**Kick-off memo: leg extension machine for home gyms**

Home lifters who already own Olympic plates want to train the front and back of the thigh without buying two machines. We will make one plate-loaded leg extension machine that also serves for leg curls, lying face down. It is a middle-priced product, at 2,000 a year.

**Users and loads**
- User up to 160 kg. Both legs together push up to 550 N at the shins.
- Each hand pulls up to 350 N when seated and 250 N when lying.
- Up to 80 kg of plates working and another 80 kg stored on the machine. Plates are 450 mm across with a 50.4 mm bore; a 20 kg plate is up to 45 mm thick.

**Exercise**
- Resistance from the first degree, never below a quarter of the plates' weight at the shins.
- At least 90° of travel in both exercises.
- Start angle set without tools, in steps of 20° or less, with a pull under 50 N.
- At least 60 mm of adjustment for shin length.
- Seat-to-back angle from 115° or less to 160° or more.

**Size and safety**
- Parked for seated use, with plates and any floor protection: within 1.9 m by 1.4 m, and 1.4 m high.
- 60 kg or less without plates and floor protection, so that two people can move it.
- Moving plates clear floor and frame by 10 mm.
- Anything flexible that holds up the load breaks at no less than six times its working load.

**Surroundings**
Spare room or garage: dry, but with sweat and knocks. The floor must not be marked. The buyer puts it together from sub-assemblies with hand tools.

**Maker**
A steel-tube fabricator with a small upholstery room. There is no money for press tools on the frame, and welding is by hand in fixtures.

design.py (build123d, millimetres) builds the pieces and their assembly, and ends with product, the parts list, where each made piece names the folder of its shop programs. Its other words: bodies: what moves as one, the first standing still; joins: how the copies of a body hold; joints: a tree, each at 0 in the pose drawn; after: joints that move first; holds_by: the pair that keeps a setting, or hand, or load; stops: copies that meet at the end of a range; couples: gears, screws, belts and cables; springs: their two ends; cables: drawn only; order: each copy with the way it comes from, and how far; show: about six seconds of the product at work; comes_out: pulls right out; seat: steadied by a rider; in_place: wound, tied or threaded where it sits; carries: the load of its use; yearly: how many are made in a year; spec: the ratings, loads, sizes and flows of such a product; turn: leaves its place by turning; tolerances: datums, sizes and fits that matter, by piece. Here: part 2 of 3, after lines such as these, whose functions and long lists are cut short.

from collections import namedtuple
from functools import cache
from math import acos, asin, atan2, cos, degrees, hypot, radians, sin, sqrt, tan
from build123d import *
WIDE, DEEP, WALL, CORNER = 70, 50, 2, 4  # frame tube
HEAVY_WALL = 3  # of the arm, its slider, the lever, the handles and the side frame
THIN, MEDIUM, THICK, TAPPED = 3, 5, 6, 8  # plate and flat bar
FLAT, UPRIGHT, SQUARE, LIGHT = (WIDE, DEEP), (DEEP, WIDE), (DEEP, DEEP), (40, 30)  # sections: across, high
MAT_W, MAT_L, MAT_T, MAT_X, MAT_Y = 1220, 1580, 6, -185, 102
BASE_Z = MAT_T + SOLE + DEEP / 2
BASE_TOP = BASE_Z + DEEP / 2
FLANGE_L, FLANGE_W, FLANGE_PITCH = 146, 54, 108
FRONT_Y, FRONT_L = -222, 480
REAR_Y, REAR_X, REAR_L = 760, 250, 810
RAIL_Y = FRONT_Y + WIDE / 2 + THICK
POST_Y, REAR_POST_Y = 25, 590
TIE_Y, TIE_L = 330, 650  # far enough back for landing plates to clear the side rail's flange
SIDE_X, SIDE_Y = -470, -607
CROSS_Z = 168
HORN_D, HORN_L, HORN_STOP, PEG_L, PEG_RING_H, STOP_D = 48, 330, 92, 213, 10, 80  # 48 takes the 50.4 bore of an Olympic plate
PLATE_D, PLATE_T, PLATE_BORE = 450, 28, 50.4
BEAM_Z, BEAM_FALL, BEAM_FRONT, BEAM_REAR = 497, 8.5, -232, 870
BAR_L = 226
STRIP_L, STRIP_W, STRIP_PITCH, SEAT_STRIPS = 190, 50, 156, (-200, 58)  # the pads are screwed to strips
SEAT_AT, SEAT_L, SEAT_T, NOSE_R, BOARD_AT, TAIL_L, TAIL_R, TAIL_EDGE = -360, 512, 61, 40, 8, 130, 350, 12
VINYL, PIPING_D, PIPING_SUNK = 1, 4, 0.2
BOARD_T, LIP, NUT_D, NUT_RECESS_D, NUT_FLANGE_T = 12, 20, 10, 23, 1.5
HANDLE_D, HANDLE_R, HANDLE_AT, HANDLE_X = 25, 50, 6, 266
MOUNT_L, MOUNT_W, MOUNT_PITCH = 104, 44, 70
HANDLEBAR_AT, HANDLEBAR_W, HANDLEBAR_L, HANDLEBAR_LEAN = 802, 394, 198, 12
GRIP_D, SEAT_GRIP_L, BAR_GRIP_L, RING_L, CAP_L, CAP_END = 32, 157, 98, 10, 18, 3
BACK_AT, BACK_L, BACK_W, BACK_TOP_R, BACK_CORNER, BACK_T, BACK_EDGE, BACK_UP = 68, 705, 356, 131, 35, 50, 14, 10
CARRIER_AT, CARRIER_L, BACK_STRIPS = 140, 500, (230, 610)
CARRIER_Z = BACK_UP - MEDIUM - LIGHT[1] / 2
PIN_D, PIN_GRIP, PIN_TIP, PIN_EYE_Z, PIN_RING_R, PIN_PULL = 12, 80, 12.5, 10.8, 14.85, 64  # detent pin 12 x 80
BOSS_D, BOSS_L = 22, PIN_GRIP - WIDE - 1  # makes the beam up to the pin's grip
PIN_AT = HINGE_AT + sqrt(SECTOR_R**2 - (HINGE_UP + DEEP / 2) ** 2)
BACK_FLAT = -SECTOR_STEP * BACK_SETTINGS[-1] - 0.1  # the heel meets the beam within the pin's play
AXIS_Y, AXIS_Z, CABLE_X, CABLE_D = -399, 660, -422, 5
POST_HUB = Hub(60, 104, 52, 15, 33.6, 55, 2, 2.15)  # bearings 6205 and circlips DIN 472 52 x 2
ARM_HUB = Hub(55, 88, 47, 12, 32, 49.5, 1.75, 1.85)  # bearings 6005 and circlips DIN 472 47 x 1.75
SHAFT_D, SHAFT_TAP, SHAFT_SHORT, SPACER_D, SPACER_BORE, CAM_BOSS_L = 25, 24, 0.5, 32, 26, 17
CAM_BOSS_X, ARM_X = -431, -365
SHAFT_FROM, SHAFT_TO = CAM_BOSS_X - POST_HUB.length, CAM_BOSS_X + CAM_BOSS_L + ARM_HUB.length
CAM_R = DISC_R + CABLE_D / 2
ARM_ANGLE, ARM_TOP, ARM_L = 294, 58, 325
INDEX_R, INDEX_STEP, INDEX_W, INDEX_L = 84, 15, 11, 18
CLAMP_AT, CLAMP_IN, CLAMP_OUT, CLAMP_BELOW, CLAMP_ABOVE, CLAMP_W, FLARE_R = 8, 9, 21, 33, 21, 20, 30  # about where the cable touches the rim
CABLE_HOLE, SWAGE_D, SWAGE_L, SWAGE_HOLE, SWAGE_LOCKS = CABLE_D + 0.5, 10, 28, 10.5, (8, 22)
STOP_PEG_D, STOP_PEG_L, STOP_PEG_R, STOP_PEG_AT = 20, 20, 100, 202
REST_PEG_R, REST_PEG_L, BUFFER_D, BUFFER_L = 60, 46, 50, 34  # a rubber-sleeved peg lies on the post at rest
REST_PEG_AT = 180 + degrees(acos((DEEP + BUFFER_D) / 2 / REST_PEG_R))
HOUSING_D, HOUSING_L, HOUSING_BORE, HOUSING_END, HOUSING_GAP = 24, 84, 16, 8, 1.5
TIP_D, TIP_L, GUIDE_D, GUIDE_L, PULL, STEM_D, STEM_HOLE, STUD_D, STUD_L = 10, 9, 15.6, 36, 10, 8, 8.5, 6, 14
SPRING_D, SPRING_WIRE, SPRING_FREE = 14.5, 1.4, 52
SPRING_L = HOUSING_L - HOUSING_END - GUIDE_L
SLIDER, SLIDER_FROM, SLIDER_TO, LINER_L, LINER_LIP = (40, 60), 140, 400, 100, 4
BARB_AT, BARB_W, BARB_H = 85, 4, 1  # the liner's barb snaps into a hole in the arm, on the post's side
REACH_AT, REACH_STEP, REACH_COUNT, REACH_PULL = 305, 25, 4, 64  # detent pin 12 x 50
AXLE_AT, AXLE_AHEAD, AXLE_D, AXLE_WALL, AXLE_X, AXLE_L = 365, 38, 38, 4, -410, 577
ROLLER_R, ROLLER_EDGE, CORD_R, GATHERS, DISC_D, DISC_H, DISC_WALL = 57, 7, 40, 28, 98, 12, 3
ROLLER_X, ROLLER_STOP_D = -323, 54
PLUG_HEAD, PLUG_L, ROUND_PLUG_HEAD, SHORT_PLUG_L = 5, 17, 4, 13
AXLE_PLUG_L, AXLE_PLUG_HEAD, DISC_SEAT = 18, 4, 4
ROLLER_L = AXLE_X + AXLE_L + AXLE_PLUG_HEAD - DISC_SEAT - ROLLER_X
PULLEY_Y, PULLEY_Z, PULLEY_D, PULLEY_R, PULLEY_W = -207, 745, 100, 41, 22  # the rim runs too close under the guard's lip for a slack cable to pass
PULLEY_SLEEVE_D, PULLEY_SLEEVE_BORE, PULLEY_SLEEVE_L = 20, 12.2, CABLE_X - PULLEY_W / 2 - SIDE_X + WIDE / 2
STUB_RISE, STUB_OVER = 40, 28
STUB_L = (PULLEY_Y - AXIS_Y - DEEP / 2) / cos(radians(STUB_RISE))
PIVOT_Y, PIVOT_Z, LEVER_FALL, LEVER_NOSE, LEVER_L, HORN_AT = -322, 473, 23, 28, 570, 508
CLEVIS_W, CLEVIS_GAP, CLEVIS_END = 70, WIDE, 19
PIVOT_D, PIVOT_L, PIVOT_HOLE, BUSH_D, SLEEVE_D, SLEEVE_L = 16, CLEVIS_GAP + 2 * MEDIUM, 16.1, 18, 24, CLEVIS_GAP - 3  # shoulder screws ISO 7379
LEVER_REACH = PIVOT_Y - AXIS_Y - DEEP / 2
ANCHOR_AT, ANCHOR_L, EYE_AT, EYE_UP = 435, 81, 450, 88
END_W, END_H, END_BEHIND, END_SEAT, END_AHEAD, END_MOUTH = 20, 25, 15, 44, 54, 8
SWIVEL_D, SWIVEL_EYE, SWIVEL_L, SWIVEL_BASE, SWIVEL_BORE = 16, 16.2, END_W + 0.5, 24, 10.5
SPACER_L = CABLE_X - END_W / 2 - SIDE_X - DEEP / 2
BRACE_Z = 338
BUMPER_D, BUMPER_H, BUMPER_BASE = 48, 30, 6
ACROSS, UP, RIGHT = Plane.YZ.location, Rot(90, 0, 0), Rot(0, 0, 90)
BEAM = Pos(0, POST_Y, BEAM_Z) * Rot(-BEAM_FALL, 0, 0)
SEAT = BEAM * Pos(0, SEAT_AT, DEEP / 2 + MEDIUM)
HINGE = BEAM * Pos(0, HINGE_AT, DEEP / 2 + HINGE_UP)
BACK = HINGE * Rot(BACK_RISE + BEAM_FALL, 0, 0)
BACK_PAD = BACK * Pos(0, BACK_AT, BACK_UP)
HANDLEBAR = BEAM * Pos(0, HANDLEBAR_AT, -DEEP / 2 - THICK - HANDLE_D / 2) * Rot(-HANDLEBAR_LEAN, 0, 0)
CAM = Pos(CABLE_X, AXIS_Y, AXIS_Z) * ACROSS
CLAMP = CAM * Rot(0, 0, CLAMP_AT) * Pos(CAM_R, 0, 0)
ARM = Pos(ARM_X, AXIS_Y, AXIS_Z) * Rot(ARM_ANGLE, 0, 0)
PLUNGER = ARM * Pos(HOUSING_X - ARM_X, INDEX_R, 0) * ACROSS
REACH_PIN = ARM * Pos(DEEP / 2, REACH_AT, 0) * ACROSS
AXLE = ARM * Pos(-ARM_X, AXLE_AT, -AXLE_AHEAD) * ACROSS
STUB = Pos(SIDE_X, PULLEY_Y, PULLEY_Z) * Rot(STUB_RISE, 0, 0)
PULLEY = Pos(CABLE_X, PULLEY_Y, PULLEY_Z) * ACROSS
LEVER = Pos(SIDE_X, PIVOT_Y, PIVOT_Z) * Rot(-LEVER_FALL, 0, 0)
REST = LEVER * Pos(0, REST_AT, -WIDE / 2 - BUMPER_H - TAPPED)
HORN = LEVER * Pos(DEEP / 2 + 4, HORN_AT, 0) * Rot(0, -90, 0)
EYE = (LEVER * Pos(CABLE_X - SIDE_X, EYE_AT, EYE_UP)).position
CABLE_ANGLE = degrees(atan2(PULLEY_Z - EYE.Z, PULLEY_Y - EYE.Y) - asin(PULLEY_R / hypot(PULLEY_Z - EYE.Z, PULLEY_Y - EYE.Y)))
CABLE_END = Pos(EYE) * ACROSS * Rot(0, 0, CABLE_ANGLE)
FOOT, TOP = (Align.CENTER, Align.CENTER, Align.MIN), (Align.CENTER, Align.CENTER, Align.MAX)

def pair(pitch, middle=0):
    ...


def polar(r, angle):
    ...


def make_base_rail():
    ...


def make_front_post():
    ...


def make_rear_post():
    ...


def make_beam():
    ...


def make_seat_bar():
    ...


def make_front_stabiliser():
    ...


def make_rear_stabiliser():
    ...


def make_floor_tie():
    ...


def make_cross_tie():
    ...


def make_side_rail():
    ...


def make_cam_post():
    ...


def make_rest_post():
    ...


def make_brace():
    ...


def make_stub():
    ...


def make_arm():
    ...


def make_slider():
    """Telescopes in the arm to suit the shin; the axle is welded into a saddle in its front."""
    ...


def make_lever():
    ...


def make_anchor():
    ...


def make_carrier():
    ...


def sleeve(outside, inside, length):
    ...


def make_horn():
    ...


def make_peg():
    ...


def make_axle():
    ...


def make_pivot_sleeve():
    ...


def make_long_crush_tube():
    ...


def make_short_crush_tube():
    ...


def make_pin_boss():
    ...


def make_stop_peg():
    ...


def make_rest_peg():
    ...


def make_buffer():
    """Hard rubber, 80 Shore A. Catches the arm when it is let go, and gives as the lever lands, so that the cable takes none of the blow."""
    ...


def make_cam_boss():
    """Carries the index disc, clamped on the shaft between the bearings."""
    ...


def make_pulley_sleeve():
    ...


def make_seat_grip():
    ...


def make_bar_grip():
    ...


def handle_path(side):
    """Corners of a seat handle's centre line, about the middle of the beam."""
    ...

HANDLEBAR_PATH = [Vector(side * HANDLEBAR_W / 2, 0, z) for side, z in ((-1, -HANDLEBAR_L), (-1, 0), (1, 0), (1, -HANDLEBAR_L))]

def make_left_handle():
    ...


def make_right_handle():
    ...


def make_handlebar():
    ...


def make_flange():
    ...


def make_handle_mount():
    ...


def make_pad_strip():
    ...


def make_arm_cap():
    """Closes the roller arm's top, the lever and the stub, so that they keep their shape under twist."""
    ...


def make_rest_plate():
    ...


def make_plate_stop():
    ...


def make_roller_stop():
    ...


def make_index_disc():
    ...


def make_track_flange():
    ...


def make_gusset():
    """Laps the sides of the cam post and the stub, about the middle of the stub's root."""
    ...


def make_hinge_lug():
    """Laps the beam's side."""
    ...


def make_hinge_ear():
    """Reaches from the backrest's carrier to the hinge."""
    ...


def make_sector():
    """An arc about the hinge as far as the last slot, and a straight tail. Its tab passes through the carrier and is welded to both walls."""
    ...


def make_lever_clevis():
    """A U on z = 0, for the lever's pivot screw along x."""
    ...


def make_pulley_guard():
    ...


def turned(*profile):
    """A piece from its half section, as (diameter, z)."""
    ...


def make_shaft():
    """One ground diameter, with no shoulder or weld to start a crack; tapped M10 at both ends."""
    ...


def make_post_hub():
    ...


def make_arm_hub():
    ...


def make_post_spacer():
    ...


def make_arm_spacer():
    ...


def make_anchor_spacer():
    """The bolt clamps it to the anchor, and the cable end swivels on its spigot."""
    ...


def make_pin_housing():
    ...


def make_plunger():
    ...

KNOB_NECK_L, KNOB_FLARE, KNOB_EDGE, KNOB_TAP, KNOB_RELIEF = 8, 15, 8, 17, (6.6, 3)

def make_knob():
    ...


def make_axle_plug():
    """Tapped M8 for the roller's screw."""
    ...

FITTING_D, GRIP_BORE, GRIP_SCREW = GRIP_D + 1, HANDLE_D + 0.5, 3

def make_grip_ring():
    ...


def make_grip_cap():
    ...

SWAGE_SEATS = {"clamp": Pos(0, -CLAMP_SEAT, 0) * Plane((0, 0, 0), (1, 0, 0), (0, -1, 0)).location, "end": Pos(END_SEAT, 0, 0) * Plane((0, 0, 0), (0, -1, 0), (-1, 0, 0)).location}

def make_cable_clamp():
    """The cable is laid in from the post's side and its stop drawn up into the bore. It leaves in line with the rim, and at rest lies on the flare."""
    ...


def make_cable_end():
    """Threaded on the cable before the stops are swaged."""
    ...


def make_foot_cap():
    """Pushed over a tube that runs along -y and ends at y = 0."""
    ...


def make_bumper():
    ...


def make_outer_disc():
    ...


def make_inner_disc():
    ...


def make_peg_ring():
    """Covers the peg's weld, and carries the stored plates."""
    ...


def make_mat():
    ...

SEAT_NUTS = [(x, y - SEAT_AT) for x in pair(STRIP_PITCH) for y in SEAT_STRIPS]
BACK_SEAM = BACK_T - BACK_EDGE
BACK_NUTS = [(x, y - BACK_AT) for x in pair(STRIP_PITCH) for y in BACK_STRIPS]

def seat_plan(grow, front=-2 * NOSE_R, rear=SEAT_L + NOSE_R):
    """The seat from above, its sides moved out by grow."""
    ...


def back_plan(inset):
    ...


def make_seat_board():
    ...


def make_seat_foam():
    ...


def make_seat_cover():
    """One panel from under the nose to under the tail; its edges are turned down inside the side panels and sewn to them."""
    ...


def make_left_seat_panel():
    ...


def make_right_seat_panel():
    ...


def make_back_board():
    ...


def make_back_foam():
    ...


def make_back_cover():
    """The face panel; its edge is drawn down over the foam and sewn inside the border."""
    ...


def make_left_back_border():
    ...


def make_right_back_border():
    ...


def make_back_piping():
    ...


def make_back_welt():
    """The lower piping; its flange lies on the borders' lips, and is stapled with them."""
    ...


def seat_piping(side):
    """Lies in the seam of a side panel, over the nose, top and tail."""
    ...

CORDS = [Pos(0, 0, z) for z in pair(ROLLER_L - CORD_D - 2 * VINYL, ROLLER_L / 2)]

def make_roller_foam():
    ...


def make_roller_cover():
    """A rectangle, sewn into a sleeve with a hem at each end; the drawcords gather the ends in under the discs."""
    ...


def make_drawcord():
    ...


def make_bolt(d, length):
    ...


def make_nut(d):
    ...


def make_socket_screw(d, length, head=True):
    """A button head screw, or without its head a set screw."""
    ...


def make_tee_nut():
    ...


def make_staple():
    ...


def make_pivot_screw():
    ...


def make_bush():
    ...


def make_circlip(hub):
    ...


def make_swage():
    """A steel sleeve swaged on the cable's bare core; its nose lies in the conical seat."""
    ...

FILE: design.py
def make_liner():
    """Lines the arm's mouth, at y = 0, and guides the slider."""
    with BuildPart() as part:
        with BuildSketch(Plane.XZ):
            RectangleRounded(*UPRIGHT, 2 * HEAVY_WALL)
        extrude(amount=-LINER_LIP)
        with BuildSketch(Plane.XZ):
            RectangleRounded(*[size - 2 * HEAVY_WALL for size in UPRIGHT], HEAVY_WALL)
        extrude(amount=LINER_L)
        with BuildSketch(Plane.XZ):
            RectangleRounded(*[size + 0.5 for size in SLIDER], 2 * HEAVY_WALL)
        extrude(amount=LINER_L, both=True, mode=Mode.SUBTRACT)
        with Locations(Pos(0, REACH_AT - ARM_L, 0) * ACROSS):
            Hole(PIN_D / 2 + 1)
        with BuildSketch(), Locations((HEAVY_WALL - DEEP / 2, -BARB_AT)):
            Polygon((0, -BARB_W / 2), (0, BARB_W / 2), (-BARB_H, BARB_W / 2), align=None)
        extrude(amount=BARB_W / 2, both=True)
    return part.part

def make_plug(section, depth=PLUG_L, wall=WALL):
    """A plug in a tube that ends at y = 0 and runs along -y; its ribs are drawn as a plain sleeve."""
    wide, high = section
    with BuildPart() as part:
        with BuildSketch(Plane.XZ):
            RectangleRounded(wide, high, 2 * wall)
        extrude(amount=-PLUG_HEAD)
        fillet(part.edges().group_by(Axis.Y)[-1], 2)
        with BuildSketch(Plane.XZ):
            RectangleRounded(wide - 2 * wall, high - 2 * wall, wall)
            Rectangle(wide - 4 * wall, high - 4 * wall, mode=Mode.SUBTRACT)
        extrude(amount=depth)
    return part.part


def make_round_plug(d, wall):
    ribs, rim = 1.02 * (d - 2 * wall), 1.5
    return turned((0, ROUND_PLUG_HEAD), (d - 2 * wall, ROUND_PLUG_HEAD), (d, rim), (d, 0), (ribs, 0), (ribs, -SHORT_PLUG_L), (ribs - 2.5, -SHORT_PLUG_L), (ribs - 2.5, 2.5), (0, 2.5))


def make_pulley_wheel():
    half, root = PULLEY_W / 2 - 1, 2 * PULLEY_R - CABLE_D
    side = [(18.5, half - 2), (34, half - 2), (38, 3), (root - 12, 3), (root - 8, half), (PULLEY_D, half), (PULLEY_D, half - 3), (root, CABLE_D / 2)]
    return turned(*side, *[(d, -z) for d, z in side[::-1]])


def make_pulley_hub():
    return turned((12, -PULLEY_W / 2), (18.4, -PULLEY_W / 2), (18.4, PULLEY_W / 2), (12, PULLEY_W / 2))


def make_pin(grip):
    tip = -grip - PIN_TIP
    with BuildPart() as part:
        add(turned((0, 14), (PIN_D, 14), (PIN_D, 3), (17, 3), (17, 0), (PIN_D, 0), (PIN_D, tip + 1.8), (PIN_D - 3.6, tip), (0, tip)))
        with Locations((8, 0, 3), (-8, 0, 3)):
            Box(10, PIN_D, 11, align=FOOT, mode=Mode.SUBTRACT)
        with Locations(Pos(0, 0, PIN_EYE_Z) * ACROSS):
            Hole(1.7)
        with Locations((PIN_D / 2 - 2.4, 0, -grip - 2.5)):
            Sphere(2.5)  # the sprung ball, drawn pressed in
    return part.part


def make_pin_ring():
    """A split ring, drawn closed"""
    with BuildPart() as part:
        with Locations(Pos(0, 0, PIN_EYE_Z + PIN_RING_R) * UP):
            Torus(PIN_RING_R, 1.15)
    return part.part


def make_weight_plate():
    side = [(PLATE_BORE, 0), (110, 0), (120, 3), (PLATE_D - 70, 3), (PLATE_D - 60, 0), (PLATE_D - 8, 0), (PLATE_D, 4)]
    return turned(*side, *[(d, PLATE_T - z) for d, z in side[::-1]])


# Places of the repeated pieces
def facing(x, y, z, way):
    return Plane((x, y, z), z_dir=way).location


def tube_ends(frame, start, end):
    return [frame * Pos(0, start, 0) * Rot(0, 0, 180), frame * Pos(0, end, 0)]


def both_faces(frame, length):
    return [frame * Rot(180, 0, 0) * Pos(0, 0, length / 2), frame * Pos(0, 0, length / 2)]


def stapled(frame, plan, count):
    rim = plan.faces()[0].outer_wire()
    return [frame * Plane(rim @ (t := (k + 0.5) / count) - Vector(0, 0, VINYL), rim % t, (0, 0, -1)).location * Rot(0, 0, 30) for k in range(count)]  # crowns aslant


SIDEWAYS, FORWARD, REARWARD = (1, 0, 0), (0, -1, 0), (0, 1, 0)
LONG_BOLTS = [  # the face under the head's washer, and the thickness that is clamped
    *[(facing(x, FRONT_Y - WIDE / 2, BASE_Z, FORWARD), WIDE + THICK) for x in pair(FLANGE_PITCH)],
    *[(facing(x, REAR_Y + WIDE / 2, BASE_Z, REARWARD), WIDE + THICK) for x in pair(FLANGE_PITCH)],
    *[(facing(WIDE / 2, y, BASE_Z, SIDEWAYS), WIDE + THICK) for y in pair(FLANGE_PITCH, TIE_Y)],
    *[(facing(WIDE / 2, POST_Y, z, SIDEWAYS), WIDE + THICK) for z in pair(FLANGE_PITCH, CROSS_Z)],
    *[(facing(x, TIE_Y + WIDE / 2, BASE_Z, REARWARD), WIDE + THICK) for x in pair(FLANGE_PITCH, SIDE_X)],
    *[(BEAM * facing(WIDE / 2 + THICK, y, 0, SIDEWAYS), WIDE + 2 * THICK) for y in pair(MOUNT_PITCH, HANDLE_AT)],
    (CABLE_END * Pos(0, 0, SWIVEL_L - END_W / 2), SWIVEL_L + SPACER_L + DEEP)]
SHORT_BOLTS = [
    *[(facing(SIDE_X - DEEP / 2, POST_Y, z, (-1, 0, 0)), DEEP + THICK) for z in pair(FLANGE_PITCH, CROSS_Z)],
    *[(BEAM * Pos(0, y, DEEP / 2), DEEP + THICK) for y in pair(MOUNT_PITCH, HANDLEBAR_AT)]]
BOLTS = LONG_BOLTS + SHORT_BOLTS
LONG_TUBES = [at * Pos(0, 0, THICK - grip) for at, grip in LONG_BOLTS[:-1]]
SHORT_TUBES = [at * Pos(0, 0, -z) for at, z in [LONG_BOLTS[-1], *[(at, DEEP) for at, _ in SHORT_BOLTS]]]
PIVOTS = [LEVER * ACROSS, BACK * ACROSS]
PULLEY_FOOT, PULLEY_HEAD = PULLEY * Pos(0, 0, -PULLEY_W / 2 - PULLEY_SLEEVE_L), PULLEY * Pos(0, 0, PULLEY_W / 2 + THIN)
M12_SEATS = [*[at * Pos(0, 0, PIVOT_L / 2) for at in PIVOTS], PULLEY_FOOT * Rot(180, 0, 0)]
SHAFT, POST_MIDDLE, ARM_MIDDLE = (Pos(x, AXIS_Y, AXIS_Z) * ACROSS for x in ((SHAFT_FROM + SHAFT_TO) / 2, SHAFT_FROM + POST_HUB.length / 2, SHAFT_TO - ARM_HUB.length / 2))
POST_SEATS, ARM_SEATS = (both_faces(at, hub.length - 2 * hub.width) for at, hub in ((POST_MIDDLE, POST_HUB), (ARM_MIDDLE, ARM_HUB)))
SHAFT_ENDS = both_faces(SHAFT, SHAFT_TO - SHAFT_FROM)
REST_PEG = CAM * Pos(*polar(REST_PEG_R, REST_PEG_AT), THICK / 2 - REST_PEG_L)
FRONT, REAR, TIE = Pos(0, FRONT_Y, BASE_Z) * RIGHT, Pos(0, REAR_Y, BASE_Z) * RIGHT, Pos(-WIDE / 2 - THICK, TIE_Y, BASE_Z) * RIGHT
FEET = [*tube_ends(FRONT, -FRONT_L / 2, FRONT_L / 2), *tube_ends(REAR, -REAR_X, REAR_L - REAR_X), TIE * Pos(0, TIE_L, 0), Pos(SIDE_X, SIDE_Y, BASE_Z) * Rot(0, 0, 180)]
FLANGES = [Pos(0, RAIL_Y, BASE_Z) * UP, Pos(0, REAR_Y - WIDE / 2, BASE_Z) * UP, Pos(SIDE_X, TIE_Y - WIDE / 2, BASE_Z) * UP, TIE * UP,
           *[Pos(x, POST_Y, CROSS_Z) * Rot(0, 90, 0) for x in (-WIDE / 2 - THICK, SIDE_X + DEEP / 2)]]
MOUNTS = [*[BEAM * Pos(side * WIDE / 2, HANDLE_AT, 0) * Rot(0, side * 90, 0) for side in (1, -1)], BEAM * Pos(0, HANDLEBAR_AT, -DEEP / 2 - THICK)]
BAR, ANCHOR = BEAM * Pos(0, BEAM_FRONT - DEEP / 2, MEDIUM) * RIGHT, LEVER * Pos(0, ANCHOR_AT, WIDE / 2) * UP
LARGE_PLUGS = [BEAM * Pos(0, BEAM_REAR, 0), ANCHOR * Pos(0, ANCHOR_L, 0) * Rot(0, 90, 0)]
ARM_CAPS = [at * Rot(-90, 0, 0) for at in (tube_ends(ARM, -ARM_TOP, ARM_L)[0], *tube_ends(LEVER, -LEVER_NOSE, LEVER_L), STUB * Pos(0, STUB_OVER, 0) * Rot(0, 90, 0))]
SQUARE_PLUGS = tube_ends(BAR, -BAR_L / 2, BAR_L / 2)
CARRIER_PLUGS = tube_ends(BACK * Pos(0, 0, CARRIER_Z), CARRIER_AT, CARRIER_AT + CARRIER_L)
PEG = Pos(SIDE_X, REAR_Y, BASE_TOP)
ROUND_PLUGS = [PEG * Pos(0, 0, PEG_L), *both_faces(HORN * Pos(0, 0, HORN_L / 2), HORN_L)]
GRIPS = [  # at the tube's end, z outward and x to the set screws
    *[(BEAM * Pos(0, HANDLE_AT, 0) * Plane(p[3], (p[3] - p[2]).cross(Vector(1, 0, 0)) * -1, p[3] - p[2]).location, SEAT_GRIP_L) for p in map(handle_path, (1, -1))],
    *[(HANDLEBAR * Plane(p, (0, 1, 0), (0, 0, -1)).location, BAR_GRIP_L) for p in HANDLEBAR_PATH[::3]]]
CAPS = [at * Pos(0, 0, CAP_END - CAP_L) for at, _ in GRIPS]
RINGS = [at * Pos(0, 0, CAP_END - CAP_L - length - RING_L) for at, length in GRIPS]

PAD_HOLES = [SEAT * Pos(*p) for p in SEAT_NUTS] + [BACK_PAD * Pos(*p) for p in BACK_NUTS]
M8_SEATS = [*[at * Rot(180, 0, 0) * Pos(0, 0, MEDIUM) for at in PAD_HOLES], AXLE * Pos(0, 0, ROLLER_X + ROLLER_L + DISC_SEAT + DISC_WALL), REST * Pos(0, 0, TAPPED + BUMPER_BASE)]
SWAGES = [CLAMP * SWAGE_SEATS["clamp"], CABLE_END * SWAGE_SEATS["end"]]
LOCKS = [[at * Pos(SWAGE_D / 2, 0, z) * ACROSS for z in SWAGE_LOCKS] for at in SWAGES]
BACK_PIN = BEAM * Pos(WIDE / 2, PIN_AT, 0) * ACROSS

REACH_RING = REACH_PIN * Rot(0, 0, 60)
STAPLES = 36

if __name__ == "__main__":
    flange, mount, foot, pivot, swage = make_flange(), make_handle_mount(), make_foot_cap(), make_pivot_sleeve(), make_swage()
    strip, track, lug, ear, pin_ring = make_pad_strip(), make_track_flange(), make_hinge_lug(), make_hinge_ear(), make_pin_ring()
    seat_grip, bar_grip, ring, cap, weight = make_seat_grip(), make_bar_grip(), make_grip_ring(), make_grip_cap(), make_weight_plate()
    long_bolt, short_bolt, pivot_screw, nut, pivot_nut = make_bolt(10, 100), make_bolt(10, 80), make_pivot_screw(), make_nut(10), make_nut(12)
    washer, pivot_washer, small_washer, end_washer = sleeve(20, 10.5, 2), sleeve(24, 13, 2.5), sleeve(16, 8.4, 1.6), sleeve(30, 10.5, 2.5)
    screw, end_screw, grip_screw = make_socket_screw(8, 16), make_socket_screw(10, 20), make_socket_screw(GRIP_SCREW, 4, False)
    clamp_screw, eye_screw, bush = make_socket_screw(8, 35, False), make_socket_screw(8, 12, False), make_bush()
    (post_inner, post_outer, post_clip), (arm_inner, arm_outer, arm_clip) = [(sleeve(h.race, SHAFT_D, h.width), sleeve(h.bearing, h.race + 0.1, h.width), make_circlip(h)) for h in (POST_HUB, ARM_HUB)]
    large_plug, square_plug, carrier_plug, round_plug = make_plug(FLAT), make_plug(SQUARE), make_plug(LIGHT, SHORT_PLUG_L), make_round_plug(HORN_D, WALL)
    tee_nut, staple, drawcord = make_tee_nut(), make_staple(), make_drawcord()
    long_tube, short_tube, arm_cap, gusset = make_long_crush_tube(), make_short_crush_tube(), make_arm_cap(), make_gusset()
    assembly = Compound(children=[
        Pos(MAT_X, MAT_Y, 0) * make_mat(),  # Mat-1
        Pos(0, RAIL_Y, BASE_Z) * make_base_rail(),  # Base rail-1
        Pos(0, POST_Y, BASE_TOP) * UP * make_front_post(),  # Front post-1
        Pos(0, REAR_POST_Y, BASE_TOP) * UP * make_rear_post(),  # Rear post-1
        BEAM * make_beam(),  # Beam-1
        BAR * make_seat_bar(),  # Seat bar-1
        *[BEAM * Pos(0, y, DEEP / 2) * strip for y in SEAT_STRIPS],  # Pad strip
        *[HINGE * ACROSS * Pos(0, 0, z - MEDIUM / 2) * lug for z in pair(CLEVIS_GAP + MEDIUM)],  # Hinge lug
        FRONT * make_front_stabiliser(),  # Front stabiliser-1
        REAR * make_rear_stabiliser(),  # Rear stabiliser-1
        PEG * make_peg(),  # Peg-1
        TIE * make_floor_tie(),  # Floor tie-1
        Pos(-WIDE / 2 - THICK, POST_Y, CROSS_Z) * RIGHT * make_cross_tie(),  # Cross tie-1
        Pos(SIDE_X, SIDE_Y, BASE_Z) * make_side_rail(),  # Side rail-1
        Pos(SIDE_X, AXIS_Y, BASE_TOP) * UP * make_cam_post(),  # Cam post-1
        Pos(SIDE_X, POST_Y, BASE_TOP) * UP * make_rest_post(),  # Rest post-1
        Pos(SIDE_X, AXIS_Y + DEEP / 2, BRACE_Z) * Rot(-LEVER_FALL, 0, 0) * make_brace(),  # Brace-1
        STUB * make_stub(),  # Stub-1
        *[Pos((STUB * Pos(x - THICK / 2, -STUB_L, 0)).position) * ACROSS * gusset for x in pair(WIDE + THICK)],  # Gusset
        Pos(SIDE_X, PIVOT_Y - LEVER_REACH, PIVOT_Z) * Rot(-90, 0, 0) * make_lever_clevis(),  # Lever clevis-1
        REST * make_rest_plate(),  # Rest plate-1
        REST * Pos(0, 0, TAPPED) * make_bumper(),  # Bumper-1
        *[at * flange for at in FLANGES],  # Flange
        *[at * long_tube for at in LONG_TUBES],  # Long crush tube
        *[at * short_tube for at in SHORT_TUBES],  # Short crush tube
        *[at * foot for at in FEET],  # Foot cap
        POST_MIDDLE * make_post_hub(),  # Post hub-1
        ARM_MIDDLE * make_arm_hub(),  # Arm hub-1
        POST_SEATS[0] * Rot(180, 0, 0) * make_post_spacer(),  # Post spacer-1
        ARM_SEATS[0] * Rot(180, 0, 0) * make_arm_spacer(),  # Arm spacer-1
        *[at * Pos(0, 0, -POST_HUB.clip) * post_clip for at in POST_SEATS],  # Post circlip
        *[at * post_inner for at in POST_SEATS],  # Post inner ring
        *[at * post_outer for at in POST_SEATS],  # Post outer ring
        *[at * Pos(0, 0, -ARM_HUB.clip) * arm_clip for at in ARM_SEATS],  # Arm circlip
        *[at * arm_inner for at in ARM_SEATS],  # Arm inner ring
        *[at * arm_outer for at in ARM_SEATS],  # Arm outer ring
        SHAFT * make_shaft(),  # Shaft-1
        *[at * end_washer for at in SHAFT_ENDS],  # End washer
        *[at * Pos(0, 0, 2.5) * end_screw for at in SHAFT_ENDS],  # End screw
        CAM * Pos(0, 0, CAM_BOSS_X - CABLE_X) * make_cam_boss(),  # Cam boss-1
        CAM * Pos(0, 0, -THICK / 2) * make_index_disc(),  # Index disc-1
        *[CAM * Pos(0, 0, z) * track for z in (-THICK / 2 - THIN, THICK / 2)],  # Track flange
        CLAMP * make_cable_clamp(),  # Cable clamp-1
        *[at * Pos(0, 0, 35) * clamp_screw for at in LOCKS[0]],  # Clamp screw
        *[at * swage for at in SWAGES],  # Cable stop
        CAM * Pos(*polar(STOP_PEG_R, STOP_PEG_AT), -THICK / 2 - STOP_PEG_L) * make_stop_peg(),  # Stop peg-1
        REST_PEG * make_rest_peg(),  # Rest peg-1
        REST_PEG * make_buffer(),  # Buffer-1
        ARM * make_arm(),  # Arm-1
        *[at * arm_cap for at in ARM_CAPS],  # Arm cap
        PLUNGER * make_pin_housing(),  # Pin housing-1
        PLUNGER * make_plunger(),  # Plunger-1
        PLUNGER * Pos(0, 0, GUIDE_L) * sleeve(SPRING_D, SPRING_D - 2 * SPRING_WIRE, SPRING_L),  # Spring-1
        PLUNGER * Pos(0, 0, HOUSING_L) * make_knob(),  # Knob-1
        ARM * Pos(0, ARM_L, 0) * make_liner(),  # Liner-1
        ARM * make_slider(),  # Slider-1
        ARM * Pos(0, SLIDER_TO, 0) * make_plug(SLIDER, SHORT_PLUG_L, HEAVY_WALL),  # Slider plug-1
        REACH_RING * make_pin(DEEP),  # Reach pin-1
        REACH_RING * pin_ring,  # Reach pin ring-1
        AXLE * Pos(0, 0, ROLLER_X - DISC_H - THIN) * make_roller_stop(),  # Roller stop-1
        AXLE * Pos(0, 0, AXLE_X) * make_axle(),  # Axle-1
        AXLE * Pos(0, 0, AXLE_X + AXLE_L) * make_axle_plug(),  # Axle plug-1
        AXLE * Pos(0, 0, AXLE_X) * Rot(180, 0, 0) * make_round_plug(AXLE_D, AXLE_WALL),  # Axle end plug-1
        AXLE * Pos(0, 0, ROLLER_X) * Rot(180, 0, 0) * make_inner_disc(),  # Inner disc-1
        AXLE * Pos(0, 0, ROLLER_X) * make_roller_foam(),  # Roller foam-1
        AXLE * Pos(0, 0, ROLLER_X) * make_roller_cover(),  # Roller cover-1
        *[AXLE * Pos(0, 0, ROLLER_X) * at * drawcord for at in CORDS],  # Drawcord
        AXLE * Pos(0, 0, ROLLER_X + ROLLER_L) * make_outer_disc(),  # Outer disc-1
        PULLEY_FOOT * make_pulley_sleeve(),  # Pulley sleeve-1
        PULLEY * make_pulley_hub(),  # Pulley hub-1
        PULLEY * make_pulley_wheel(),  # Pulley wheel-1
        PULLEY * Pos(0, 0, PULLEY_W / 2) * make_pulley_guard(),  # Pulley guard-1
        LEVER * make_lever(),  # Lever-1
        ANCHOR * make_anchor(),  # Anchor-1
        CABLE_END * Pos(0, 0, -END_W / 2) * make_anchor_spacer(),  # Anchor spacer-1
        CABLE_END * make_cable_end(),  # Cable end-1
        *[at * Pos(0, 0, 12) * eye_screw for at in LOCKS[1]],  # Cable end screw
        HORN * make_horn(),  # Horn-1
        HORN * Pos(0, 0, HORN_STOP) * make_plate_stop(),  # Plate stop-1
        PEG * make_peg_ring(),  # Peg ring-1
        *[at * weight for at in (PEG * Pos(0, 0, PEG_RING_H), HORN * Pos(0, 0, HORN_STOP + THICK))],  # Weight plate
        HORN * Pos(0, 0, HORN_STOP + THICK + PLATE_T) * sleeve(STOP_D, HORN_D, 30),  # Collar-1
        *[at * Pos(0, 0, -SLEEVE_L / 2) * pivot for at in PIVOTS],  # Pivot sleeve
        *[at * bush for pivot_at in PIVOTS for at in both_faces(pivot_at, SLEEVE_L)],  # Bush
        *[both_faces(at, PIVOT_L)[0] * pivot_screw for at in PIVOTS],  # Pivot screw
        *[at * pivot_washer for at in [*M12_SEATS, PULLEY_HEAD]],  # Pivot washer
        *[at * Pos(0, 0, 2.5) * pivot_nut for at in M12_SEATS],  # Pivot nut
        BACK * Pos(0, 0, CARRIER_Z) * make_carrier(),  # Carrier-1
        *[BACK * ACROSS * Pos(0, 0, z - THICK / 2) * ear for z in pair(LIGHT[0] + THICK)],  # Hinge ear
        BACK * ACROSS * Pos(0, 0, -THICK / 2) * make_sector(),  # Sector-1
        *[BACK * Pos(0, y, BACK_UP - MEDIUM) * strip for y in BACK_STRIPS],  # Pad strip
        BACK_PIN * make_pin(PIN_GRIP),  # Back pin-1
        BACK_PIN * Pos(0, 0, PIN_EYE_Z) * UP * Pos(0, 0, -PIN_EYE_Z) * pin_ring,  # Back pin ring-1
        BACK_PIN * Pos(0, 0, -WIDE - BOSS_L) * make_pin_boss(),  # Pin boss-1
        SEAT * make_seat_board(),  # Seat board-1
        SEAT * make_seat_foam(),  # Seat foam-1
        SEAT * make_seat_cover(),  # Seat cover-1
        SEAT * make_left_seat_panel(),  # Left seat panel-1
        SEAT * make_right_seat_panel(),  # Right seat panel-1
        BACK_PAD * make_back_board(),  # Back board-1
        BACK_PAD * make_back_foam(),  # Back foam-1
        BACK_PAD * make_back_cover(),  # Back cover-1
        BACK_PAD * make_left_back_border(),  # Left back border-1
        BACK_PAD * make_right_back_border(),  # Right back border-1
        SEAT * seat_piping(1),  # Left seat piping-1
        SEAT * seat_piping(-1),  # Right seat piping-1
        BACK_PAD * Pos(0, 0, BACK_SEAM - VINYL) * make_back_piping(),  # Back piping-1
        BACK_PAD * make_back_welt(),  # Back welt-1
        *[at * staple for at in stapled(SEAT, seat_plan(-LIP / 2, BOARD_AT + LIP / 2, SEAT_L - LIP / 2), STAPLES) + stapled(BACK_PAD * Pos(0, 0, -VINYL / 2), back_plan(LIP / 2), STAPLES)],  # Staple
        *[at * Pos(0, 0, BOARD_T - NUT_FLANGE_T) * tee_nut for at in PAD_HOLES],  # Tee nut
        *[at * small_washer for at in M8_SEATS],  # Small washer
        *[at * Pos(0, 0, 1.6) * screw for at in M8_SEATS],  # Screw

        *[at * mount for at in MOUNTS],  # Handle mount
        BEAM * Pos(0, HANDLE_AT, 0) * make_left_handle(),  # Left handle-1
        BEAM * Pos(0, HANDLE_AT, 0) * make_right_handle(),  # Right handle-1
        HANDLEBAR * make_handlebar(),  # Handlebar-1

        *[at * Pos(0, 0, RING_L) * seat_grip for at in RINGS[:2]],  # Seat grip
        *[at * Pos(0, 0, RING_L) * bar_grip for at in RINGS[2:]],  # Bar grip
        *[at * ring for at in RINGS],  # Grip ring
        *[at * cap for at in CAPS],  # Grip cap
        *[at * Pos(HANDLE_D / 2 + 4, 0, RING_L / 2) * ACROSS * grip_screw for at in RINGS + CAPS],  # Grip screw
        *[at * large_plug for at in LARGE_PLUGS],  # Large plug
        *[at * square_plug for at in SQUARE_PLUGS],  # Square plug
        *[at * carrier_plug for at in CARRIER_PLUGS],  # Carrier plug
        *[at * round_plug for at in ROUND_PLUGS],  # Round plug
        *[at * Pos(0, 0, 2) * long_bolt for at, _ in LONG_BOLTS],  # Long bolt
        *[at * Pos(0, 0, 2) * short_bolt for at, _ in SHORT_BOLTS],  # Short bolt
        PULLEY_HEAD * Pos(0, 0, 2.5) * make_bolt(12, 120),  # Pulley bolt-1
        *[at * Pos(0, 0, z) * washer for at, grip in BOLTS for z in (0, -grip - 2)],  # Washer
        *[at * Pos(0, 0, -grip - 2) * Rot(180, 0, 0) * nut for at, grip in BOLTS],  # Nut
    ])


# The product
STEEL, PAINT, VINYL_LOOK = "mild steel S235", "#1c1c1e paint", "#242426 rubber"
STUB_OFF = (PULLEY_Z - AXIS_Z) * cos(radians(STUB_RISE)) - (PULLEY_Y - AXIS_Y) * sin(radians(STUB_RISE))
LIFT = STOP_PEG_AT - STUB_RISE - degrees(asin((STUB_OFF + DEEP / 2 + STOP_PEG_D / 2) / STOP_PEG_R))
LEVER_RISE = 62  # when the stop peg meets the stub
LEVER_RATIO = LEVER_RISE / LIFT  # the mean of 0.29 to 0.41 over the stroke
CURL = 9 * INDEX_STEP  # the roller stands a calf's depth above the seat's nose
KINK = 37  # how far the cable lies round the clamp's flare at rest
X, Y, Z = Vector(1, 0, 0), Vector(0, 1, 0), Vector(0, 0, 1)


def made(material, finish, *names, **more):
    return {name: {"folder": name.lower().replace(" ", "_"), "material": material, "finish": finish, **more} for name in names}


def thread(male, d, pitch, start, end):
    return {"male": male, "d": d, "pitch": pitch, "from": [0, 0, start], "to": [0, 0, end]}


def bought(name, material, finish, grams, **more):
    return {"bought": name, "material": material, "finish": finish, "grams": grams, **more}


def c(piece, *numbers):
    return [f"{piece}-{k}" for k in numbers or [1]]


def ones(*pieces):
    return [f"{piece}-1" for piece in pieces]


def joined(how, base, *copies):
    return [[copy, base, how] for copy in copies]


def along(frame, way=Z):
    return (frame * Pos(way)).position - frame.position


def put(copies, way=Z, travel=100):
    return {"put": [copies] if isinstance(copies, str) else copies, "from": way, "travel": travel}


def each(piece, frames, first=1, way=Z, travel=40):
    return [put(f"{piece}-{k}", along(at, way), travel) for k, at in enumerate(frames, first)]


def group(name, *steps):
    return {"group": name, "steps": list(steps)}


def bolted(*numbers, then=()):
    steps = []
    for k in numbers:
        out, bolt = along(BOLTS[k - 1][0]), BOLT_NAMES[k - 1]
        steps += [put(f"Washer-{2 * k - 1}", out, 10), put(bolt, out, 105), *[{"put": [copy], "path": [-out * 30, *then]} for copy in (f"Washer-{2 * k}", f"Nut-{k}")]]
    return steps


def bushed(k):
    return [put(f"Bush-{2 * k - 1}", -X, 20), put(f"Bush-{2 * k}", X, 20)]


def pivoted(k):
    """The lock nut tightens on the screw's shoulder, so that the cheeks leave the bushes free."""
    return [put(f"Pivot screw-{k}", -X, 105), put(f"Pivot washer-{k}", X, 20), put(f"Pivot nut-{k}", X, 18)]


def bearings(hub):
    rings = [c(f"{hub} inner ring", k) + c(f"{hub} outer ring", k) for k in (1, 2)]
    return [put(f"{hub} circlip-1", -X, 20), put(f"{hub} circlip-2", X, 20), put(rings[0], -X, 20), put(f"{hub} spacer-1", X, 95), put(rings[1], X, 20)]


def screwed(*numbers):
    return [put(f"{piece}-{k}", along(M8_SEATS[k - 1]), 20) for k in numbers for piece in ("Small washer", "Screw")]


def gripped(k):
    out, aside = along(CAPS[k - 1]), along(CAPS[k - 1], X)
    return [put(f"Grip ring-{k}", out, 200), put(f"Grip screw-{k}", aside, 10), put(GRIP_NAMES[k - 1], out, 190), put(f"Grip cap-{k}", out, 25), put(f"Grip screw-{k + 4}", aside, 10)]


def upholstered(pad, frame, k, panels, welts):
    """Panels and piping are sewn together inside out, and then pulled on and stapled as one"""
    up = along(frame)
    return group(pad, put(f"{pad} board-1"), put(c("Tee nut", *range(4 * k + 1, 4 * k + 5)), up, 20), put(f"{pad} foam-1", up), *panels,
                 {"put": welts, "in_place": "tied"}, put(c("Staple", *range(k * STAPLES + 1, (k + 1) * STAPLES + 1)), -up, 15))


def stroke(angle, seconds):
    return {"move": {"lift": angle, "pulley": angle * CAM_R / PULLEY_R, "swivel": -0.065 * angle}, "seconds": seconds}  # in use the cable turns the pulley and the cable end


def lined(*pieces):
    return [put(copy, along(at), 80) for copy, host, at in CRUSH_TUBES if host in ones(*pieces)]


BOLT_NAMES = c("Long bolt", *range(1, 14)) + c("Short bolt", 1, 2, 3, 4)
CRUSH_TUBES = list(zip(c("Long crush tube", *range(1, 13)) + c("Short crush tube", *range(1, 6)), [
    *[host for host in ones("Front stabiliser", "Rear stabiliser", "Base rail", "Front post", "Floor tie", "Beam") for _ in range(2)],
    *ones("Anchor", "Rest post", "Rest post", "Beam", "Beam")], LONG_TUBES + SHORT_TUBES))
GRIP_NAMES, HANDLES = c("Seat grip", 1, 2) + c("Bar grip", 1, 2), ones("Left handle", "Right handle", "Handlebar", "Handlebar")
BORDERS = ones("Left back border", "Right back border")
BACK_PAD_COPIES = ones("Back board", "Back foam", "Back cover", "Back piping", "Back welt") + BORDERS + c("Staple", *range(STAPLES + 1, 2 * STAPLES + 1)) + [n for piece in ("Tee nut", "Screw", "Small washer") for n in c(piece, 5, 6, 7, 8)]
PULLEY_NAME = f"cable pulley {PULLEY_D} x {PULLEY_W}, nylon, with sealed ball bearing, bore 12"

product = {
    "name": "Plate-loaded leg extension and leg curl bench",
    "yearly": 2000,
    "pieces": {
        **made(STEEL, PAINT, "Base rail", "Front post", "Rear post", "Beam", "Seat bar", "Hinge lug", "Front stabiliser", "Rear stabiliser", "Peg", "Floor tie", "Cross tie",
               "Side rail", "Rest post", "Rest plate", "Flange", "Post hub", "Track flange", "Cable clamp", "Stop peg", "Arm", "Arm cap", "Pin housing",
               "Axle", "Axle plug", "Pulley guard", "Lever", "Anchor", "Horn", "Plate stop", "Pivot sleeve", "Hinge ear", "Pad strip", "Handle mount",
               "Pin boss", "Gusset", "Long crush tube", "Short crush tube", "Arm hub", "Cam boss", "Roller stop", "Pulley sleeve"),
        **made("structural steel S355", PAINT, "Cam post", "Brace", "Stub", "Lever clevis", "Index disc", "Rest peg", "Slider", "Carrier", "Sector", "Left handle", "Right handle", "Handlebar"),
        **made(STEEL, "zinc steel", "Post spacer", "Arm spacer", "Anchor spacer", "Cable end"),
        **made("alloy steel 42CrMo4", "steel", "Shaft"),  # bar as sold, quenched and tempered
        **made("alloy steel 42CrMo4", "zinc steel", "Plunger", threads=[thread(True, STUD_D, 1, HOUSING_L + 2, HOUSING_L + STUD_L)]),
        **made("aluminium 6061-T6", "polished aluminium", "Knob", threads=[thread(False, STUD_D, 1, KNOB_RELIEF[1], KNOB_TAP - 1)]),
        **made("aluminium 6061-T6", "polished aluminium", "Grip ring", "Grip cap"),
        **made("spring steel", "steel", "Spring"),
        **made("rubber", "black rubber", "Mat", "Foot cap", "Peg ring", "Bumper", "Buffer", "Seat grip", "Bar grip"),
        **made("PP", "black plastic", "Inner disc", "Outer disc"),
        **made("plywood", "black paint", "Seat board", "Back board"),
        **made("foam", "grey foam", "Seat foam", "Back foam", "Roller foam"),  # moulded polyurethane
        **made("PVC", VINYL_LOOK, "Seat cover", "Left seat panel", "Right seat panel", "Back cover", "Left back border", "Right back border", "Roller cover", flexible=True, set=True),  # vinyl leathercloth
        **{name: {"bought": size, "finish": "zinc steel"} for name, size in {
            "Long bolt": "ISO4017 M10x100", "Short bolt": "ISO4017 M10x80", "Washer": "ISO7089 M10", "Nut": "ISO7040 M10", "Pivot washer": "ISO7089 M12", "Pivot nut": "ISO7040 M12",
            "Screw": "ISO7380 M8x16", "Small washer": "ISO7089 M8", "End screw": "ISO7380 M10x20", "Clamp screw": "ISO4026 M8x35", "Cable end screw": "ISO4026 M8x12", "Grip screw": "ISO4026 M3x4",
        }.items()},  # screws that have no lock nut, and the plunger's stud, go in with thread-locking adhesive
        **{f"{hub} {ring} ring": {"bought": f"BEARING {size}", "finish": "steel"} for hub, size in (("Post", 6205), ("Arm", 6005)) for ring in ("inner", "outer")},  # sealed; drawn without balls and seals
        "Post circlip": bought("bore circlip DIN 472 52 x 2, groove 55 x 2.15", "spring steel", "blackened spring steel", 9),
        "Arm circlip": bought("bore circlip DIN 472 47 x 1.75, groove 49.5 x 1.85", "spring steel", "blackened spring steel", 7),
        "Pivot screw": bought("shoulder screw 16 x 80, M12, ISO 7379, 12.9", "alloy steel 12.9", "blackened steel", 171, threads=[thread(True, 12, 1.75, -PIVOT_L - 4, -PIVOT_L - 18)]),
        "Pulley bolt": bought("hexagon bolt DIN 931 M12 x 120, class 8.8, plain shank 90", "steel", "zinc steel", 121, threads=[thread(True, 12, 1.75, -90, -120)]),
        "Cable stop": bought("swage stop sleeve 10 x 30 for 4 mm wire rope, steel", "mild steel", "zinc steel", 14),
        "End washer": bought("large or penny washer ISO7093 M10, 30 x 2.5, zinc steel", "mild steel", "zinc steel", 12),
        "Tee nut": bought("tee nut M8 x 11, four prongs, steel", "mild steel", "zinc steel", 6, threads=[thread(False, 8, 1.25, -9.5, 1.5)]),
        "Staple": bought("staple 80/8, crown 12.8 x leg 8, upholstery", "zinc steel", "zinc steel", 0.13),
        "Bush": bought("flanged composite bush 16 x 18 x 17, flange 24", "mild steel strip with sintered bronze and PTFE lining", "tin-plated steel", 8.3),
        "Liner": bought("telescopic tube sleeve, 70 x 50 x 3 over 60 x 40, 100 long, with pin windows and a locking barb", "PA6", "black plastic", 48),
        **{name: bought(f"ribbed tube plug for tube {size}", "polyethylene", "black plastic", grams) for name, size, grams in [("Large plug", "70 x 50", 20), ("Square plug", "50 x 50", 14), ("Carrier plug", "40 x 30", 7), ("Slider plug", "60 x 40", 14)]},
        "Round plug": bought(f"ribbed tube plug for tube dia. {HORN_D} x {WALL}", "LDPE", "black plastic", 6, flexible=True),
        "Axle end plug": bought(f"ribbed tube plug for tube dia. {AXLE_D} x {AXLE_WALL}", "LDPE", "black plastic", 4, flexible=True),
        **{name: bought("piping 4 mm, coated fabric round a cord", "fabric", "#3a3a3c rubber", grams, flexible=True)  # without the flange that is sewn in between the panels
           for name, grams in [("Left seat piping", 10), ("Right seat piping", 10), ("Back piping", 28), ("Back welt", 40)]},
        "Drawcord": bought("braided polyester cord, 3 mm", "PET", "black plastic", 2, flexible=True),
        "Pulley hub": bought(PULLEY_NAME, "steel", "steel", 25),
        "Pulley wheel": bought(PULLEY_NAME, "PA6", "black plastic", 80),
        **{name: bought(f"detent pin 12 x {grip} with ring, stainless, 68 kN double shear", "stainless steel 304", "stainless steel", grams)
           for name, grip, grams in [("Back pin", PIN_GRIP, 92), ("Back pin ring", PIN_GRIP, 3), ("Reach pin", DEEP, 65), ("Reach pin ring", DEEP, 3)]},
        "Collar": bought("quick-lock clamp collar for a 48 mm plate horn", "PA6", "black plastic", 110),
        "Weight plate": bought("Olympic bumper plate 6.8 kg, 450 mm, bore 50.4", "rubber", "#8a8a8a rubber", 6800, prop=True),  # rubber round a steel hub
    },
    "bodies": {
        "frame": ones("Base rail"),
        "cam": ones("Shaft", "Cam boss", "Index disc", "Cable clamp", "Cable stop", "Stop peg", "Rest peg", "Buffer", "Post spacer", "Arm spacer")
        + [n for piece in ("Post inner ring", "Arm inner ring", "End washer", "End screw", "Track flange", "Clamp screw") for n in c(piece, 1, 2)],
        "arm": ones("Arm", "Arm hub", "Arm cap", "Pin housing", "Spring", "Liner") + c("Arm outer ring", 1, 2) + c("Arm circlip", 1, 2),
        "plunger": ones("Plunger", "Knob"),
        "roller": ones("Slider", "Slider plug", "Axle", "Axle plug", "Axle end plug", "Roller stop", "Inner disc", "Outer disc", "Roller foam", "Roller cover") + c("Drawcord", 1, 2) + ["Screw-9", "Small washer-9"],
        "reach pin": ones("Reach pin", "Reach pin ring"),
        "cable end": ["Cable end-1", "Cable stop-2"] + c("Cable end screw", 1, 2),
        "pulley": ones("Pulley wheel"),
        "lever": ones("Lever", "Anchor", "Anchor spacer", "Horn", "Collar", "Pivot sleeve") + c("Bush", 1, 2) + c("Arm cap", 2, 3) + c("Round plug", 2, 3)
        + ["Plate stop-1", "Weight plate-2", "Large plug-2", "Short crush tube-1", "Long bolt-13", "Washer-25", "Washer-26", "Nut-13"],
        "backrest": ones("Carrier", "Sector") + c("Hinge ear", 1, 2) + c("Pad strip", 3, 4) + c("Carrier plug", 1, 2) + c("Pivot sleeve", 2) + c("Bush", 3, 4) + BACK_PAD_COPIES,
        "back pin": ones("Back pin", "Back pin ring"),  # the ring swings loose in the pin's eye
    },
    "joins": [  # MIG welds: fillets, and flare welds along round tubes and corners
        *joined("weld", "Base rail-1", *ones("Front post", "Rear post"), *c("Flange", 1, 2)),
        *joined("weld", "Beam-1", *ones("Front post", "Rear post", "Seat bar", "Pin boss"), *c("Pad strip", 1, 2), *c("Hinge lug", 1, 2)),
        ["Peg-1", "Rear stabiliser-1", "weld"], ["Flange-4", "Floor tie-1", "weld"], *joined("weld", "Cross tie-1", *c("Flange", 5, 6)),
        *joined("weld", "Side rail-1", *ones("Cam post", "Rest post"), "Flange-3"), *joined("weld", "Cam post-1", *ones("Brace", "Stub", "Lever clevis", "Post hub")),
        *joined("weld", "Rest post-1", *ones("Brace", "Rest plate")), *joined("weld", "Stub-1", "Arm cap-4", "Pulley sleeve-1"), *[join for host in ones("Cam post", "Stub") for join in joined("weld", host, *c("Gusset", 1, 2))],
        *joined("weld", "Index disc-1", *ones("Cam boss", "Cable clamp", "Stop peg", "Rest peg"), *c("Track flange", 1, 2)),
        *joined("weld", "Arm-1", *ones("Arm hub", "Pin housing", "Arm cap")), *joined("weld", "Axle-1", *ones("Slider", "Roller stop", "Axle plug")),
        *joined("weld", "Lever-1", *ones("Anchor", "Horn", "Pivot sleeve"), *c("Arm cap", 2, 3)), ["Plate stop-1", "Horn-1", "weld"],
        *joined("weld", "Carrier-1", "Sector-1", *c("Hinge ear", 1, 2), *c("Pad strip", 3, 4)), *joined("weld", "Pivot sleeve-2", *c("Hinge ear", 1, 2)),
        *[[f"Handle mount-{k + 1}", HANDLES[k], "weld"] for k in range(3)],
        *[[copy, host, "weld"] for copy, host, _ in CRUSH_TUBES],  # welded round both ends and ground flush
        *[[copy, handle, "press"] for copy, handle in zip(GRIP_NAMES, HANDLES)],
        *[[f"{piece}-{k}", f"{host}-1", "press"] for piece, hosts in {
            "Foot cap": ["Front stabiliser"] * 2 + ["Rear stabiliser"] * 2 + ["Floor tie", "Side rail"], "Large plug": ["Beam", "Anchor"],
            "Square plug": ["Seat bar"] * 2, "Carrier plug": ["Carrier"] * 2, "Round plug": ["Peg", "Horn", "Horn"], "Axle end plug": ["Axle"], "Roller foam": ["Axle"], "Peg ring": ["Peg"],
            "Slider plug": ["Slider"], "Buffer": ["Rest peg"], "Tee nut": ["Seat board"] * 4 + ["Back board"] * 4}.items() for k, host in enumerate(hosts, 1)],  # tee nuts hold by their prongs, plugs by their ribs
        *[[f"Bush-{k}", f"Pivot sleeve-{(k + 1) // 2}", "press"] for k in range(1, 5)],  # the bushes come oversize, and are drawn at the bore's size
        *[[f"{hub} {piece}-{k}", f"{hub} hub-1", how] for hub in ("Post", "Arm") for piece, how in (("outer ring", "press"), ("circlip", "snap")) for k in (1, 2)],
        *[[f"{pad} foam-1", f"{pad} board-1", "glue"] for pad in ("Seat", "Back")],
        *joined("sew", "Back welt-1", *BORDERS), *joined("sew", "Back piping-1", "Back cover-1", *BORDERS),
        *[join for side in ("Left", "Right") for join in joined("sew", f"{side} seat piping-1", "Seat cover-1", f"{side} seat panel-1")], *joined("tie", "Roller cover-1", *c("Drawcord", 1, 2)),
        ["Liner-1", "Arm-1", "snap"], ["Collar-1", "Horn-1", "clamp"], ["Weight plate-1", "Peg ring-1", "rests"], *[[foot, "Mat-1", "rests"] for foot in c("Foot cap", 1, 2, 3, 4, 5, 6)],
    ],
    "joints": [
        {"name": "lift", "type": "hinge", "on": "frame", "moves": "cam", "at": CAM.position, "axis": -X, "range": [0, LIFT], "holds_by": "hand"},  # the legs turn it, and the plates bring it back
        {"name": "start angle", "type": "hinge", "on": "cam", "moves": "arm", "at": ARM.position, "axis": -X, "range": [-33, 288], "after": {"index pin": PULL}, "holds_by": ["Plunger-1", "Index disc-1"]},
        {"name": "index pin", "type": "slide", "on": "arm", "moves": "plunger", "at": PLUNGER.position, "axis": X, "range": [0, PULL]},
        {"name": "reach", "type": "slide", "on": "arm", "moves": "roller", "at": REACH_PIN.position, "axis": along(ARM, Y), "range": [0, ARM_L + LINER_LIP - SLIDER_FROM + 2], "comes_out": True,
         "after": {"reach pin": REACH_PULL}, "holds_by": ["Reach pin-1", "Slider-1"]},
        {"name": "reach pin", "type": "slide", "on": "arm", "moves": "reach pin", "at": REACH_PIN.position, "axis": X, "range": [0, REACH_PULL + 2], "comes_out": True},
        {"name": "pulley", "type": "hinge", "on": "frame", "moves": "pulley", "at": PULLEY.position, "axis": X},
        {"name": "lever", "type": "hinge", "on": "frame", "moves": "lever", "at": LEVER.position, "axis": X, "range": [0, LEVER_RISE]},
        {"name": "swivel", "type": "hinge", "on": "lever", "moves": "cable end", "at": EYE, "axis": X, "holds_by": "load"},
        # the pin holds it at five steps, from -57 to 19; above these it swings free
        {"name": "backrest", "type": "hinge", "on": "frame", "moves": "backrest", "at": BACK.position, "axis": X, "range": [BACK_FLAT, 30], "after": {"back pin": PIN_PULL}, "holds_by": ["Back pin-1", "Sector-1"]},
        {"name": "back pin", "type": "slide", "on": "frame", "moves": "back pin", "at": BACK_PIN.position, "axis": X, "range": [0, PIN_GRIP + PIN_TIP + 2], "comes_out": True},
    ],
    "stops": [
        {"joint": "lever", "at": 0, "between": ["Lever-1", "Bumper-1"]},
        {"joint": "lift", "at": 0, "between": ["Buffer-1", "Cam post-1"]},
        {"joint": "lift", "at": LIFT, "between": ["Stop peg-1", "Stub-1"]},
        {"joint": "index pin", "at": 0, "between": ["Knob-1", "Pin housing-1"]},
        {"joint": "index pin", "at": PULL, "between": ["Plunger-1", "Pin housing-1"]},
        {"joint": "backrest", "at": BACK_FLAT, "between": ["Sector-1", "Beam-1"]},
    ],
    "couples": [{"follows": "lever", "drive": "lift", "ratio": LEVER_RATIO, "cable": True}],
    "springs": [{"copy": "Spring-1", "from": ["plunger", (PLUNGER * Pos(0, 0, GUIDE_L)).position], "to": ["arm", (PLUNGER * Pos(0, 0, GUIDE_L + SPRING_L)).position]}],
    "cables": [{"d": CABLE_D, "finish": "black plastic", "through": [  # sheathed 7 x 19 galvanised aircraft cable, 5/32 inch (4 mm) core, breaking at 12 kN
        *[[body, (CABLE_END * Pos(x, 0, 0)).position, along(CABLE_END, X)] for body, x in (("lever", END_SEAT - SWAGE_L), ("cable end", END_AHEAD))],
        *[["frame", (PULLEY * Pos(*polar(PULLEY_R, a))).position, along(PULLEY, (*polar(1, a + 90), 0))] for a in (CABLE_ANGLE - 90, 90, 180 + CLAMP_AT - KINK)],
        ["cam", (CLAMP * Pos(FLARE_R, 0, 0) * Pos(*polar(FLARE_R, 180 - KINK))).position, along(CLAMP, (*polar(1, 270 - KINK), 0))],
        *[["cam", (CLAMP * Pos(0, y, 0)).position, along(CLAMP, -Y)] for y in (0, -CLAMP_BELOW)],
        ["cam", (CLAMP * Pos(24, -CLAMP_BELOW - 48, 0)).position, along(CLAMP, (*polar(1, 315), 0))]]}],  # its run at rest; in a lift it winds on to the disc's rim
    "order": [  # each welded group is powder-coated before its bearings, bushes, screws and mouldings go in
        group("bench frame", put("Base rail-1"), put("Flange-1", -Y), put("Flange-2", Y), put(ones("Front post", "Rear post")), put("Beam-1"), put("Seat bar-1", -Y), put(c("Pad strip", 1, 2)),
              put(ones("Pin boss", "Hinge lug"), -X), put("Hinge lug-2", X), *lined("Base rail", "Front post", "Beam"), put("Large plug-1", along(BEAM, Y), 20), *each("Square plug", SQUARE_PLUGS, way=Y)),

        group("front stabiliser", put("Front stabiliser-1"), *lined("Front stabiliser"), *each("Foot cap", FEET[:2], way=Y, travel=60)),
        group("rear stabiliser", put("Rear stabiliser-1"), *lined("Rear stabiliser"), put("Peg-1"), put("Peg ring-1", Z, 230), put("Round plug-1"), *each("Foot cap", FEET[2:4], 3, Y, 60)),
        group("floor tie", put("Floor tie-1"), *lined("Floor tie"), put("Flange-4", X), put("Foot cap-5", -X)),
        group("cross tie", put("Cross tie-1"), put("Flange-5", X), put("Flange-6", -X)),
